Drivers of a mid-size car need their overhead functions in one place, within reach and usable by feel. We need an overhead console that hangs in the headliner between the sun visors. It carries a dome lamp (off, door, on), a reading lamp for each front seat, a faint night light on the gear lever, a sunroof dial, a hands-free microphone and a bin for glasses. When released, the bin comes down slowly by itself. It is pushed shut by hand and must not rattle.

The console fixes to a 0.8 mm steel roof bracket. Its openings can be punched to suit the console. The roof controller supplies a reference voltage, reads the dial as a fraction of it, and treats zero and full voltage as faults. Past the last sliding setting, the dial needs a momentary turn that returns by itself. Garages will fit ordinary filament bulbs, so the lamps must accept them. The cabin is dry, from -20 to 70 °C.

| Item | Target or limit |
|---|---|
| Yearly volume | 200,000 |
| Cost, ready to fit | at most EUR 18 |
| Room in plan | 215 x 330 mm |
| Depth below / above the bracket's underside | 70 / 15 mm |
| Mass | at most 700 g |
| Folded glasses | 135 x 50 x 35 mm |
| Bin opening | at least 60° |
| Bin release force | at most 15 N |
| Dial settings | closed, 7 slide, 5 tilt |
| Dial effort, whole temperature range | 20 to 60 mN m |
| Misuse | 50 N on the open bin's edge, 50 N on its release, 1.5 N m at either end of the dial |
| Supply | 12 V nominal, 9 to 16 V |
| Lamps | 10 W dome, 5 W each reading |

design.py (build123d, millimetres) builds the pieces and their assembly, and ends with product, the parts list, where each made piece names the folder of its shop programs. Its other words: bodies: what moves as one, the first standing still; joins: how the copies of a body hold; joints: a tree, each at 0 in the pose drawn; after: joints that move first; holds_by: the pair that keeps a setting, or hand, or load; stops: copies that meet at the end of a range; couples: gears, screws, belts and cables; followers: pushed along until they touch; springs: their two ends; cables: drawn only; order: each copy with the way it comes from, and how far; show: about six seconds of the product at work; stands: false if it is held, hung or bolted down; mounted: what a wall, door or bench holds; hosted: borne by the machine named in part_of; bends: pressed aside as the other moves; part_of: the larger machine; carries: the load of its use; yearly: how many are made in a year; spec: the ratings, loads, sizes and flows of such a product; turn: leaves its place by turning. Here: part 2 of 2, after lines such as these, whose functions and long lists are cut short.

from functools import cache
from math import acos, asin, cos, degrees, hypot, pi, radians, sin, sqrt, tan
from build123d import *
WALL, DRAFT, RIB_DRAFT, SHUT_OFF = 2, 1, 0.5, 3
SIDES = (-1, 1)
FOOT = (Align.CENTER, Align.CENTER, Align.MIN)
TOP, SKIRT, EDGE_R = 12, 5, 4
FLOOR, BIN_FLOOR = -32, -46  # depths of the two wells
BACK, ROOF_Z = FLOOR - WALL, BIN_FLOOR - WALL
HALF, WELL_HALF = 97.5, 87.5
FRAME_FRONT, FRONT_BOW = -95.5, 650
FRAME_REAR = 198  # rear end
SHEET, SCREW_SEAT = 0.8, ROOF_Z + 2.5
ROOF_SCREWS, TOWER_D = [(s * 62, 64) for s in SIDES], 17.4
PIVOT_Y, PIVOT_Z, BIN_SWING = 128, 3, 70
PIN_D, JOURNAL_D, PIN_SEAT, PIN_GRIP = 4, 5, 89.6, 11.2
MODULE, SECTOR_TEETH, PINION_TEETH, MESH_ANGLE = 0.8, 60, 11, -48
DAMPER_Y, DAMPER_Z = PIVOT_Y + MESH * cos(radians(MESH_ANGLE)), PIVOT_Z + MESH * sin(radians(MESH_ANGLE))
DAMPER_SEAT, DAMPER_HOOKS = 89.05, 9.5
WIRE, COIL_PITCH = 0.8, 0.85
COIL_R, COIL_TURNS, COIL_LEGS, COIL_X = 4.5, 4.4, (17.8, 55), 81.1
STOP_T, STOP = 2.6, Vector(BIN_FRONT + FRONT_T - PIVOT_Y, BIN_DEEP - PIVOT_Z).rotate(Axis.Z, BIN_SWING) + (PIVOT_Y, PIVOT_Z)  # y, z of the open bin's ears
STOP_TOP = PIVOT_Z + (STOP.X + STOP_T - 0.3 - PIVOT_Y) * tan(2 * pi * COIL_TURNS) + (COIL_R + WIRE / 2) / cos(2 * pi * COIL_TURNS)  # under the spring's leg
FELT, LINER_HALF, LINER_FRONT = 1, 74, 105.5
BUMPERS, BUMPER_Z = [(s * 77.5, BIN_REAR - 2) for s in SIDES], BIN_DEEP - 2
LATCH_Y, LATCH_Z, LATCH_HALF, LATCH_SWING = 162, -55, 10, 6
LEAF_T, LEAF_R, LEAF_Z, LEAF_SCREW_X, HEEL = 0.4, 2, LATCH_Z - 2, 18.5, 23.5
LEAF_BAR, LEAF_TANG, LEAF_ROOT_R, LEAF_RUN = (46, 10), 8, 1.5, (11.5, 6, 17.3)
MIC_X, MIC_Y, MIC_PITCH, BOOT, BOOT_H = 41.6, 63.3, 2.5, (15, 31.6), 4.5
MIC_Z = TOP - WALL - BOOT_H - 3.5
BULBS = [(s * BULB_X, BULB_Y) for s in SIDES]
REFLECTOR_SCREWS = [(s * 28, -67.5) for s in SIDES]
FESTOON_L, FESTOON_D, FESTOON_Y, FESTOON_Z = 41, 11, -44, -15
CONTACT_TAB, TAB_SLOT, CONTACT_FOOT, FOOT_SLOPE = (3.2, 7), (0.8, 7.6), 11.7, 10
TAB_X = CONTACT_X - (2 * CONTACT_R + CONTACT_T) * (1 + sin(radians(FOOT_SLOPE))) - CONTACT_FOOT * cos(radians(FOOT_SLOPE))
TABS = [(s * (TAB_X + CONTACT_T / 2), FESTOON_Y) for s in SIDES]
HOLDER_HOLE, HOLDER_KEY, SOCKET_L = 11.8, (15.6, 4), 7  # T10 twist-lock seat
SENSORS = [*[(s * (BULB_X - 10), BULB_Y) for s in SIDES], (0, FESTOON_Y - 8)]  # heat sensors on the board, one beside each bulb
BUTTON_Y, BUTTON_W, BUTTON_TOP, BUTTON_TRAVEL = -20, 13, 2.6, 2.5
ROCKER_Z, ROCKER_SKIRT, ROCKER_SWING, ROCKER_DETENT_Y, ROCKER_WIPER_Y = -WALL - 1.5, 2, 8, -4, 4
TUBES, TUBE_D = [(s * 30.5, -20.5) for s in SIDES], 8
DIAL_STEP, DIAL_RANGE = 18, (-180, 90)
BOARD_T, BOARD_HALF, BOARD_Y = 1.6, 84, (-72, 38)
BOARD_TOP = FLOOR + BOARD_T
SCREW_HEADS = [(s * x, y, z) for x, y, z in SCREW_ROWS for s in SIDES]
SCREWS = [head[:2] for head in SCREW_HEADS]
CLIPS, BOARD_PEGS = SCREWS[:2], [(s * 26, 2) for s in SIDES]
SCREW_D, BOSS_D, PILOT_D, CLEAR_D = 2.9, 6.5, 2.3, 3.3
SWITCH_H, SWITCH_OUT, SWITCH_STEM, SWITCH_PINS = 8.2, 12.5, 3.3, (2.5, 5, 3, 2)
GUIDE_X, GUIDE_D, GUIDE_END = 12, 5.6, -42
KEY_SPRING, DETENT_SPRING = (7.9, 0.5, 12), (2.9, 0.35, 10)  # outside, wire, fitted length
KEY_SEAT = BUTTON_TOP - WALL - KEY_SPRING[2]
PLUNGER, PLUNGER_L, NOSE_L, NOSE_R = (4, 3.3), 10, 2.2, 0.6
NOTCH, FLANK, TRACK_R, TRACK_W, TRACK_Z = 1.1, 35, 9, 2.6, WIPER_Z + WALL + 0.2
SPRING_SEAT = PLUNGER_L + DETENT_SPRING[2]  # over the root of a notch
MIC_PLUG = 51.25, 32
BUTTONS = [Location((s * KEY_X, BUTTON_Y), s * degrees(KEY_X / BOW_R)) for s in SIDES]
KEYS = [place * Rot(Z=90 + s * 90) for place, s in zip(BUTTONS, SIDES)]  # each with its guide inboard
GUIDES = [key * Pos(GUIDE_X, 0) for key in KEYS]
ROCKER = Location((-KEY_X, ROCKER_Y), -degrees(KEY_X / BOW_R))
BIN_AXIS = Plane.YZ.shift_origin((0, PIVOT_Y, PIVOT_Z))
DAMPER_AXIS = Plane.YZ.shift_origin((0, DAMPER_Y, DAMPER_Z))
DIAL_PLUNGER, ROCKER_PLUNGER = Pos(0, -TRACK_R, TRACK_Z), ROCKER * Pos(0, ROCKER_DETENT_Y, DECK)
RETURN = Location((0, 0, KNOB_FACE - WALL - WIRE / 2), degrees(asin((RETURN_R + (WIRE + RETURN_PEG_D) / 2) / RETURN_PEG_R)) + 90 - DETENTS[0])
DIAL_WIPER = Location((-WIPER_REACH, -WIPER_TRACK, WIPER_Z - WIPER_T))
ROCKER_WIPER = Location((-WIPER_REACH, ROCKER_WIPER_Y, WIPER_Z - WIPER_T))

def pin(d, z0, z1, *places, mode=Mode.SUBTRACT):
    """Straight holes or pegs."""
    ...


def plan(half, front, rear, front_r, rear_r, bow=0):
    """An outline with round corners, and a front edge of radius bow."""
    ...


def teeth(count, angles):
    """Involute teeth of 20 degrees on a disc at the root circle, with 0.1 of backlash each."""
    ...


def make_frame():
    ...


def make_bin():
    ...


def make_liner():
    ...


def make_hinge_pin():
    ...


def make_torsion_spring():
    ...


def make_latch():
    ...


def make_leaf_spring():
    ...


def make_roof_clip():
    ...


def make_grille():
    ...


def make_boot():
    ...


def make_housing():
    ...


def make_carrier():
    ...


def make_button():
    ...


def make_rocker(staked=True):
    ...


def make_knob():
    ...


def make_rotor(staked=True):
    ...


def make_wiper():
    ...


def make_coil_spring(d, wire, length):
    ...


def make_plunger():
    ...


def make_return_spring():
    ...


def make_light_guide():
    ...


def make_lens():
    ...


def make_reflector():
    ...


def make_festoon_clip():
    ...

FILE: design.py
def make_board():
    with BuildPart() as board:
        with BuildSketch():
            add(plan(BOARD_HALF, *BOARD_Y, 9, 3))
            with Locations(*BULBS):
                Circle(HOLDER_HOLE / 2, mode=Mode.SUBTRACT)
                Rectangle(*HOLDER_KEY, mode=Mode.SUBTRACT)
            with Locations(*TABS):
                SlotOverall(*TAB_SLOT[::-1], rotation=90, mode=Mode.SUBTRACT)
        extrude(amount=BOARD_T)
        pin(CLEAR_D, 0, BOARD_T, *SCREWS, *REFLECTOR_SCREWS)
        pin(2.6, 0, BOARD_T, *BOARD_PEGS)
        pin(GUIDE_D + 3.6, 0, BOARD_T, *GUIDES)
        pin(5, 0, BOARD_T)
        with Locations(*BUTTONS), GridLocations(*SWITCH_PINS):
            pin(0.9, 0, BOARD_T)
    return board.part

# Bought parts

def make_screw(d, length, head, height):
    with BuildPart() as screw:
        pin(head, 0, height, mode=Mode.ADD)
        fillet(screw.edges().sort_by(Axis.Z)[-1], height / 2)
        pin(d, 0, 0.8 * d - length, mode=Mode.ADD)
        with Locations((0, 0, -length)):
            Cone(d / 10, d / 2, 0.8 * d, align=FOOT)
        with Locations((0, 0, height)), PolarLocations(0, 2, angular_range=180):
            Box(head / 2, d / 4, height, mode=Mode.SUBTRACT)
    return screw.part


def make_washer():
    with BuildPart() as washer:  # ISO 7093 M4
        pin(12, 0, 1, mode=Mode.ADD)
        pin(4.3, 0, 1)
    return washer.part


def make_bumper():
    with BuildPart() as bumper:
        Cylinder(4, 3, align=FOOT)
    return bumper.part


def make_damper_body():
    with BuildPart() as body:
        with BuildSketch():
            SlotOverall(2 * DAMPER_HOOKS + 6, 12)
        extrude(amount=1.5)
        pin(10.8, -2.5, 5, mode=Mode.ADD)
        pin(2.6, -2.5, 0)
        pin(8.2, 0, 3)
        with BuildSketch(Plane.XZ):
            Polygon((DAMPER_HOOKS + 0.2, 0), (DAMPER_HOOKS + 0.2, -3.6), (DAMPER_HOOKS + 1.1, -3.6), (DAMPER_HOOKS + 1.8, -2.5), (DAMPER_HOOKS + 1.8, -2.1),
                    (DAMPER_HOOKS + 1.2, -2.1), (DAMPER_HOOKS + 1.2, 0), align=None)
            mirror(about=Plane.YZ)
        extrude(amount=2, both=True)
    return body.part


def make_damper_pinion():
    with BuildPart() as pinion:
        with BuildSketch(Plane.XY.offset(-8.1)):
            add(teeth(PINION_TEETH, [180 - MESH_ANGLE + 360 * (k + 0.5) / PINION_TEETH for k in range(PINION_TEETH)]))
        extrude(amount=4.5)
        pin(2.5, -3.6, 0.1, mode=Mode.ADD)
        pin(8, 0.1, 2.9, mode=Mode.ADD)
    return pinion.part


def make_switch_body():
    with BuildPart() as body:
        Box(8.5, 8.5, SWITCH_H, align=FOOT)
        with Locations((0, 0, SWITCH_H)):
            Box(SWITCH_STEM + 0.2, SWITCH_STEM + 0.2, 3, mode=Mode.SUBTRACT)
        with Locations((0, 0, SWITCH_H - 1.75 - BUTTON_TRAVEL)):
            Box(SWITCH_STEM + 1.2, SWITCH_STEM + 1.2, BUTTON_TRAVEL + 1.05, align=FOOT, mode=Mode.SUBTRACT)
        with GridLocations(*SWITCH_PINS), Locations((0, 0, -1.75)):
            Box(0.6, 0.3, 3.5)
    return body.part


def make_switch_stem():
    with BuildPart() as stem:
        with Locations((0, 0, SWITCH_H - 1.75)):
            Box(SWITCH_STEM + 1, SWITCH_STEM + 1, 1, align=FOOT)
            Box(SWITCH_STEM, SWITCH_STEM, SWITCH_OUT - SWITCH_H + 1.75, align=FOOT)
    return stem.part


def make_heat_sensor():
    with BuildPart() as sensor:
        Box(2, 1.25, 0.8, align=FOOT)
    return sensor.part


def make_festoon_bulb():
    end = FESTOON_L / 2
    with BuildPart() as bulb:
        with BuildSketch(Plane.XZ):
            Polygon((0, 0), (end, 0), (end, 0.6), (end - 3.65, 4.25), (end - 9, 4.25), (end - 9, FESTOON_D / 2), (0, FESTOON_D / 2), align=None)
            mirror(about=Plane.YZ)
        revolve(axis=Axis.X)
    return bulb.part

def make_bulb_holder():
    with BuildPart() as holder:
        pin(18, -2, 0, mode=Mode.ADD)
        pin(HOLDER_HOLE - 0.3, -9, BOARD_T + 1.4, mode=Mode.ADD)
        with Locations((0, 0, BOARD_T)):  # lugs
            Box(HOLDER_KEY[1] - 0.6, HOLDER_KEY[0] - 0.6, 1.2, align=FOOT)
        with Locations((0, 0, -13)):  # grip
            Box(HOLDER_HOLE - 1, 2.5, 4, align=FOOT)
        with Locations((0, 0, -SOCKET_L)):
            Box(9.5, 2.06, 12, align=FOOT, mode=Mode.SUBTRACT)
    return holder.part


def make_wedge_bulb():
    with BuildPart() as bulb:
        pin(10, 10.2, 26, mode=Mode.ADD)
        fillet(bulb.edges().sort_by(Axis.Z)[-1], 4.5)
        Box(9.5, 2.1, 10.2, align=FOOT)
    return bulb.part


def make_microphone():
    with BuildPart() as capsule:
        pin(9.7, 0, 4.5, mode=Mode.ADD)
        pin(1.8, -0.2, 0, *[(s * MIC_PITCH / 2, 0) for s in SIDES], mode=Mode.ADD)
        pin(1.2, 4.3, 4.5)
    return capsule.part


POSE = Location((0, 0, -FRAME_FRONT), (90, 0, 0))

if __name__ == "__main__":
    button, wiper, plunger, washer = make_button(), make_wiper(), make_plunger(), make_washer()
    key_spring, detent_spring = make_coil_spring(*KEY_SPRING), make_coil_spring(*DETENT_SPRING)
    hinge_pin, roof_clip, bumper, festoon_clip = make_hinge_pin(), make_roof_clip(), make_bumper(), make_festoon_clip()
    holder, wedge_bulb, light_guide = make_bulb_holder(), make_wedge_bulb(), make_light_guide()
    switch_body, switch_stem, heat_sensor = make_switch_body(), make_switch_stem(), make_heat_sensor()
    long_screw, short_screw, roof_screw = make_screw(SCREW_D, 25, 5.5, 2.4), make_screw(SCREW_D, 9.5, 5.5, 2.4), make_screw(4.2, 16, 8, 3.5)
    damper = POSE * DAMPER_AXIS.offset(-DAMPER_SEAT).location * Rot(X=180)
    assembly = Compound(children=[
        POSE * make_frame(),  # Frame-1
        POSE * make_bin(),  # Bin-1
        POSE * Location((0, LINER_FRONT, TOP - WALL - FELT), 90) * make_liner(),  # Liner-1
        *[POSE * Location((s * PIN_SEAT, PIVOT_Y, PIVOT_Z), (0, s * 90, 0)) * hinge_pin for s in SIDES],  # Hinge pin
        POSE * BIN_AXIS.offset(COIL_X).location * Rot(Z=90) * make_torsion_spring(),  # Torsion spring-1
        damper * make_damper_body(),  # Damper body-1
        damper * make_damper_pinion(),  # Damper pinion-1
        *[POSE * Pos(x, y, BUMPER_Z) * bumper for x, y in BUMPERS],  # Bump stop
        POSE * Pos(0, LATCH_Y, LATCH_Z) * Plane.YZ.location * make_latch(),  # Latch-1
        POSE * Location((0, LATCH_Y - LEAF_BAR[1] / 2, LEAF_Z - LEAF_T), 90) * make_leaf_spring(),  # Leaf spring-1
        *[POSE * Location((s * LEAF_SCREW_X, LATCH_Y, LEAF_Z - LEAF_T), (180, 0, 0)) * short_screw for s in SIDES],  # Leaf screw
        *[POSE * Location((x, y, BACK), (180, 0, 90)) * roof_clip for x, y in CLIPS],  # Roof clip
        *[POSE * Pos(x, y, SCREW_SEAT) * washer for x, y in ROOF_SCREWS],  # Roof washer
        *[POSE * Pos(x, y, SCREW_SEAT + 1) * roof_screw for x, y in ROOF_SCREWS],  # Roof screw
        POSE * make_grille(),  # Grille-1
        POSE * Pos(MIC_X, MIC_Y, TOP - WALL) * make_boot(),  # Microphone boot-1
        POSE * Pos(MIC_X, MIC_Y, MIC_Z) * make_microphone(),  # Microphone-1
        POSE * make_housing(),  # Housing-1
        POSE * make_carrier(),  # Carrier-1
        POSE * Pos(0, 0, FLOOR) * make_board(),  # Board-1
        *[POSE * Pos(x, y, BOARD_TOP) * heat_sensor for x, y in SENSORS],  # Heat sensor
        *[POSE * Location(head, (180, 0, 0)) * long_screw for head in SCREW_HEADS],  # Module screw
        *[POSE * place * button for place in KEYS],  # Button
        *[POSE * place * Pos(0, 0, KEY_SEAT) * key_spring for place in BUTTONS],  # Button spring
        *[POSE * place * Pos(0, 0, BOARD_TOP) * switch_body for place in BUTTONS],  # Switch body
        *[POSE * place * Pos(0, 0, BOARD_TOP) * switch_stem for place in BUTTONS],  # Switch stem
        POSE * ROCKER * make_rocker(),  # Rocker-1
        POSE * make_knob(),  # Knob-1
        POSE * make_rotor(),  # Rotor-1
        *[POSE * place * wiper for place in (DIAL_WIPER, ROCKER * ROCKER_WIPER)],  # Wiper
        POSE * RETURN * make_return_spring(),  # Return spring-1
        *[POSE * place * plunger for place in (DIAL_PLUNGER, ROCKER_PLUNGER)],  # Plunger
        *[POSE * place * Pos(0, 0, PLUNGER_L) * detent_spring for place in (DIAL_PLUNGER, ROCKER_PLUNGER)],  # Detent spring
        *[POSE * Pos(x, y, BOARD_TOP) * light_guide for x, y in TUBES],  # Light guide
        POSE * make_lens(),  # Lens-1
        POSE * make_reflector(),  # Reflector-1
        *[POSE * Location((x, y, FLOOR), (180, 0, 0)) * short_screw for x, y in REFLECTOR_SCREWS],  # Reflector screw
        *[POSE * Location((s * TAB_X, FESTOON_Y, BOARD_TOP - CONTACT_TAB[0]), 90 + s * 90) * Rot(Y=-90) * festoon_clip for s in SIDES],  # Festoon clip
        POSE * Pos(0, FESTOON_Y, FESTOON_Z) * make_festoon_bulb(),  # Festoon bulb-1
        *[POSE * Pos(x, y, FLOOR) * holder for x, y in BULBS],  # Bulb holder
        *[POSE * Pos(x, y, FLOOR - SOCKET_L) * wedge_bulb for x, y in BULBS],  # Wedge bulb
    ])


def at(x, y, z, place=Location()):
    return list((POSE * place * Pos(x, y, z)).position)


def way(x, y, z, place=Location()):
    return list(Vector(at(x, y, z, place)) - Vector(at(0, 0, 0, place)))


def made(name, material, finish, **more):
    return {name: {"folder": name.lower().replace(" ", "_"), "material": material, "finish": finish, **more}}


def bought(name, sold_as, material, finish, grams):
    return {name: {"bought": sold_as, "material": material, "finish": finish, "grams": grams}}


def copies(name, count=2):
    return [f"{name}-{k + 1}" for k in range(count)]


def put(direction, travel, *names):
    return {"put": list(names), "from": direction, "travel": travel}


BEIGE, PAINTED = "#cfc9bc plastic", "#cfc9bc paint"
CABIN, ROOF, RIGHT, LEFT = way(0, 0, 1), way(0, 0, -1), [1, 0, 0], [-1, 0, 0]
DAMPER = "rotary oil damper, snap-in, 0.3 N cm, pinion module 0.8 x 11"
SWITCH = "PCB latching push switch 8.5 x 8.5, self-locking, 30 V 0.5 A"

product = {
    "name": "Car overhead console",
    "yearly": 200000,
    "pieces": {
        **made("Frame", "PC-ABS", BEIGE), **made("Bin", "PC-ABS", BEIGE), **made("Latch", "PC-ABS", BEIGE),
        **made("Grille", "PC-ABS", BEIGE), **made("Housing", "PC-ABS", BEIGE), **made("Knob", "PC-ABS", PAINTED),
        **made("Button", "PC-ABS", PAINTED), **made("Rocker", "PC-ABS", PAINTED, set=True),
        **made("Carrier", "acetal (POM)", "black plastic"),
        **made("Plunger", "PA6", "white plastic"),
        **made("Rotor", "acetal (POM)", "white plastic", set=True),
        **made("Hinge pin", "acetal (POM)", "white plastic"),
        **made("Lens", "PC", "clear"), **made("Light guide", "PC", "clear"),
        **made("Reflector", "PC", "chrome"),
        **made("Microphone boot", "rubber EPDM", "black rubber"),
        **made("Liner", "felt", "dark grey"),
        **made("Board", "FR4", "green"),
        **made("Wiper", "phosphor bronze", "gold", flexible=True),
        **made("Festoon clip", "stainless spring steel 301", "tin", flexible=True),
        **made("Leaf spring", "stainless spring steel 301", "stainless steel", flexible=True),
        **made("Roof clip", "stainless spring steel 301", "stainless steel", flexible=True),
        **made("Torsion spring", "stainless spring steel 301", "stainless steel", flexible=True),
        **made("Return spring", "stainless spring steel 301", "stainless steel", flexible=True),
        **made("Detent spring", "stainless steel 304", "stainless steel"), **made("Button spring", "stainless steel 304", "stainless steel"),
        "Module screw": {"bought": "TAPPING 2.9x25"},
        "Leaf screw": {"bought": "TAPPING 2.9x9.5"}, "Reflector screw": {"bought": "TAPPING 2.9x9.5"},
        "Roof screw": {"bought": "TAPPING 4.2x16", "hosted": True},
        **bought("Roof washer", "large or penny washer ISO7093 M4, 12 x 1, zinc steel", "steel", "zinc steel", 0.8),
        **bought("Bump stop", "stick-on foam pad 8 x 3", "foam", "black rubber", 0.05),
        **bought("Damper body", DAMPER, "pom", "black plastic", 1.2),
        **bought("Damper pinion", DAMPER, "pom", "white plastic", 0.4),
        **bought("Switch body", SWITCH, "pa66", "black plastic", 1),
        **bought("Switch stem", SWITCH, "pom", "white plastic", 0.1),
        **bought("Festoon bulb", "LED festoon bulb SV8.5, 11 x 41, 12 V 1.5 W", "glass", "white", 4),
        **bought("Wedge bulb", "LED wedge bulb W2.1x9.5d, 12 V 1 W", "glass", "white", 2),
        **bought("Bulb holder", "T10 twist-lock bulb holder for circuit boards", "pa66", "black plastic", 2),
        **bought("Heat sensor", "glass-coated NTC chip thermistor 0805, 10 kohm, -40 to 150 C", "glass", "black", 0.01),
        **bought("Microphone", "hands-free electret microphone 9.7 x 4.5 with potted leads and PH plug", "aluminium", "black", 0.7),
    },
    "bodies": {
        "frame": ["Frame-1"],
        "bin": ["Bin-1", "Liner-1", *copies("Hinge pin")],
        "pinion": ["Damper pinion-1"],
        "latch": ["Latch-1"],
        "dial": ["Knob-1", "Rotor-1", "Wiper-1", "Return spring-1"],
        "dial plunger": ["Plunger-1"],
        "rocker": ["Rocker-1", "Wiper-2"],
        "rocker plunger": ["Plunger-2"],
        "left button": ["Button-1", "Switch stem-1"],
        "right button": ["Button-2", "Switch stem-2"],
    },
    "joins": [
        ["Liner-1", "Bin-1", "glue"], ["Damper body-1", "Frame-1", "snap"], ["Grille-1", "Frame-1", "snap"], ["Lens-1", "Frame-1", "snap"],
        ["Microphone boot-1", "Grille-1", "press"], ["Microphone-1", "Microphone boot-1", "press"],
        ["Wiper-1", "Rotor-1", "stake"], ["Wiper-2", "Rocker-1", "stake"], ["Rotor-1", "Knob-1", "press"],
        *[[sensor, "Board-1", "solder"] for sensor in copies("Heat sensor", 3)],
        *[join for k in (1, 2) for join in (
            [f"Hinge pin-{k}", "Bin-1", "snap"], [f"Bump stop-{k}", "Frame-1", "glue"], [f"Button-{k}", f"Switch stem-{k}", "press"],
            [f"Switch body-{k}", "Board-1", "solder"], [f"Festoon clip-{k}", "Board-1", "solder"],
            ["Festoon bulb-1", f"Festoon clip-{k}", "clamp"],
            [f"Bulb holder-{k}", "Board-1", "snap"],  # a quarter-turn bayonet that its sprung contacts keep tight
            [f"Wedge bulb-{k}", f"Bulb holder-{k}", "press"])],  # gripped by the holder's sprung contacts
    ],
    "joints": [
        {"name": "latch", "type": "hinge", "on": "frame", "moves": "latch", "at": at(0, LATCH_Y, LATCH_Z), "axis": LEFT, "range": [0, LATCH_SWING]},
        {"name": "bin", "type": "hinge", "on": "frame", "moves": "bin", "at": at(0, PIVOT_Y, PIVOT_Z), "axis": RIGHT, "range": [0, BIN_SWING],
         "after": {"latch": LATCH_SWING}, "holds_by": ["Latch-1", "Bin-1"]},  # in shutting, the bin pushes the latch aside by itself
        {"name": "damper", "type": "hinge", "on": "frame", "moves": "pinion", "at": at(-DAMPER_SEAT, DAMPER_Y, DAMPER_Z), "axis": RIGHT},
        {"name": "dial", "type": "hinge", "on": "frame", "moves": "dial", "at": at(0, 0, 0), "axis": CABIN, "range": DIAL_RANGE, "holds_by": ["Plunger-1", "Rotor-1"]},
        {"name": "dial detent", "type": "slide", "on": "frame", "moves": "dial plunger", "at": at(0, 0, 0, DIAL_PLUNGER), "axis": CABIN, "range": [0, NOTCH]},
        {"name": "rocker", "type": "hinge", "on": "frame", "moves": "rocker", "at": at(0, 0, ROCKER_Z, ROCKER), "axis": way(0, 1, 0, ROCKER),
         "range": [-ROCKER_SWING, ROCKER_SWING], "holds_by": ["Plunger-2", "Carrier-1"]},
        {"name": "rocker detent", "type": "slide", "on": "rocker", "moves": "rocker plunger", "at": at(0, 0, 0, ROCKER_PLUNGER), "axis": CABIN, "range": [0, NOTCH]},
        *[{"name": name, "type": "slide", "on": "frame", "moves": name, "at": at(0, 0, 0, place), "axis": ROOF, "range": [0, BUTTON_TRAVEL]}
          for name, place in zip(("left button", "right button"), BUTTONS)],  # each switch stays 1.5 mm in while its lamp is on
    ],
    "stops": [
        {"joint": "bin", "at": BIN_SWING, "between": ["Bin-1", "Frame-1"]},
        *[{"joint": "latch", "at": end, "between": ["Latch-1", "Frame-1"]} for end in (0, LATCH_SWING)],
        *[{"joint": "dial", "at": end, "between": ["Knob-1", "Carrier-1"]} for end in DIAL_RANGE],
        *[{"joint": "rocker", "at": s * ROCKER_SWING, "between": ["Rocker-1", "Carrier-1"]} for s in SIDES],
        *[stop for k, name in ((1, "left button"), (2, "right button")) for stop in (
            {"joint": name, "at": 0, "between": [f"Button-{k}", "Housing-1"]},
            {"joint": name, "at": BUTTON_TRAVEL, "between": [f"Button-{k}", "Carrier-1"]})],
    ],
    "couples": [{"follows": "damper", "drive": "bin", "ratio": -SECTOR_TEETH / PINION_TEETH, "between": ["Damper pinion-1", "Bin-1"]}],
    "followers": [{"joint": "dial detent", "between": ["Plunger-1", "Rotor-1"], "toward": -1},
                  {"joint": "rocker detent", "between": ["Plunger-2", "Carrier-1"], "toward": -1}],
    "bends": [*[[wiper, "Board-1"] for wiper in copies("Wiper")], ["Return spring-1", "Carrier-1"]],
    "springs": [
        {"copy": "Torsion spring-1", "from": ["frame", at(COIL_X + COIL_TURNS * COIL_PITCH, STOP.X + STOP_T, STOP_TOP)],
         "to": ["bin", at(COIL_X, PIVOT_Y + COIL_LEGS[0], PIVOT_Z + COIL_R)]},
        {"copy": "Leaf spring-1", "from": ["frame", at(0, LATCH_Y, LEAF_Z)], "to": ["latch", at(0, LATCH_Y + HEEL, LATCH_Z - 0.2)]},
        {"copy": "Detent spring-1", "from": ["frame", at(0, 0, SPRING_SEAT, DIAL_PLUNGER)], "to": ["dial plunger", at(0, 0, PLUNGER_L, DIAL_PLUNGER)]},
        {"copy": "Detent spring-2", "from": ["rocker", at(0, 0, SPRING_SEAT, ROCKER_PLUNGER)], "to": ["rocker plunger", at(0, 0, PLUNGER_L, ROCKER_PLUNGER)]},
        *[{"copy": copy, "from": ["frame", at(0, 0, KEY_SEAT, place)], "to": [name, at(0, 0, BUTTON_TOP - WALL, place)]}
          for copy, name, place in zip(copies("Button spring"), ("left button", "right button"), BUTTONS)],
    ],
    "cables": [{"d": 1, "finish": colour, "through": [  # the microphone's leads; they end in a PH plug
        ["frame", at(MIC_X + s * MIC_PITCH / 2, MIC_Y, MIC_Z - 0.2), ROOF],
        ["frame", at(15, 76 + s, -16), LEFT], ["frame", at(-8 - s, 62, -22), way(0, -1, 0)],  # slack, to take the grille down
        ["frame", at(30, 52 + s, -22), RIGHT],
        ["frame", at(MIC_PLUG[0] + s, MIC_PLUG[1] + 5, BOARD_TOP + 2.5), way(0, -1, 0)]]} for s, colour in zip(SIDES, ("black plastic", "red plastic"))],
    "order": [
        {"group": "board", "steps": [
            {"put": ["Board-1"]},
            put(CABIN, 10, *copies("Heat sensor", 3)),
            put(CABIN, 10, *copies("Switch body"), *copies("Switch stem")),
            put(CABIN, 10, *copies("Festoon clip")),
            *[{**put(ROOF, 10, f"Bulb holder-{k + 1}"), "turn": {"at": at(x, y, FLOOR), "axis": CABIN, "angle": 90}} for k, (x, y) in enumerate(BULBS)],
            put(CABIN, 15, *copies("Wedge bulb"))]},
        {"group": "rocker", "steps": [{"put": ["Rocker-1"]}, put(ROOF, 10, "Wiper-2")]},
        {"group": "rotor", "steps": [{"put": ["Rotor-1"]}, put(ROOF, 10, "Wiper-1")]},
        {"group": "knob", "steps": [{"put": ["Knob-1"]}, put(ROOF, 30, "Return spring-1")]},
        {"group": "module", "steps": [  # face down, so that every spring and plunger stands in its pocket
            {"put": ["Housing-1"]},
            put(ROOF, 45, "@knob"), put(ROOF, 45, *copies("Button")), put(ROOF, 35, "@rocker"),
            put(ROOF, 45, *copies("Button spring"), "Detent spring-2"), put(ROOF, 30, "Plunger-2"), put(ROOF, 50, "Carrier-1"),
            put(ROOF, 40, "Detent spring-1", *copies("Light guide")), put(ROOF, 30, "Plunger-1"), put(ROOF, 30, "@rotor"), put(ROOF, 40, "@board"),
            put(ROOF, 30, "Module screw-3", "Module screw-4"),
            put(CABIN, 40, "Reflector-1"), put(ROOF, 15, *copies("Reflector screw")), put(CABIN, 35, "Festoon bulb-1")]},
        {"group": "bin", "steps": [{"put": ["Bin-1"]}, put(ROOF, 45, "Liner-1"), put(RIGHT, 10, "Torsion spring-1")]},
        {"group": "grille", "steps": [{"put": ["Grille-1"]}, put(ROOF, 15, "Microphone boot-1"), put(ROOF, 15, "Microphone-1")]},
        {"put": ["Frame-1"]},
        put(CABIN, 55, *copies("Bump stop")),
        # the bin goes in open: its spring's long leg, parked on the right ear, lands on the stop, and shutting the bin winds it
        {**put(CABIN, 60, "@bin"), "turn": {"at": at(0, PIVOT_Y, PIVOT_Z), "axis": RIGHT, "angle": BIN_SWING - 1}},
        put(LEFT, 25, "Hinge pin-1"), put(RIGHT, 25, "Hinge pin-2"), put(LEFT, 20, "Damper body-1", "Damper pinion-1"),
        {**put(ROOF, 35, "Latch-1"), "turn": {"at": at(0, LATCH_Y, LATCH_Z), "axis": LEFT, "angle": LATCH_SWING - 0.7}},
        put(ROOF, 10, "Leaf spring-1"), put(ROOF, 15, *copies("Leaf screw")),
        put(CABIN, 65, "@module"), put(ROOF, 15, *copies("Roof clip")), put(ROOF, 50, *[f"Module screw-{k}" for k in (1, 2, 5, 6)]), put(CABIN, 40, "Lens-1"),
        put(CABIN, 65, *copies("Roof washer")), put(CABIN, 80, *copies("Roof screw")), put(CABIN, 25, "@grille"),  # in the car
    ],
    "show": [
        {"move": {"left button": BUTTON_TRAVEL, "right button": BUTTON_TRAVEL, "rocker": ROCKER_SWING}, "seconds": 0.6},
        {"light": True, "seconds": 0.6},
        {"move": {"dial": DIAL_RANGE[0]}, "seconds": 1.2},
        {"move": {"dial": 0}, "seconds": 0.8},
        {"move": {"latch": LATCH_SWING}, "seconds": 0.3},
        {"move": {"bin": BIN_SWING}, "seconds": 1.5},
        {"move": {"bin": 0}, "seconds": 1},
        {"move": {"latch": 0}, "seconds": 0.2},
    ],
    "stands": False,
    "mounted": ["Frame-1", *copies("Roof screw")],  # the two roof clips and the frame's hooks also catch behind the roof's sheet
    "part_of": "car roof",
    "carries": [{"on": ["Bin-1"], "newtons": 2, "way": CABIN}],
    "spec": {"size": [2 * HALF, None, FRAME_REAR - FRAME_FRONT], "grams": 580, "volts": 12, "watts": 3.5,
             "loads": [{"joint": "bin", "newtons": 50}, {"joint": "latch", "newtons": 50}, {"joint": "dial", "newton_metres": 1.5}]},
}
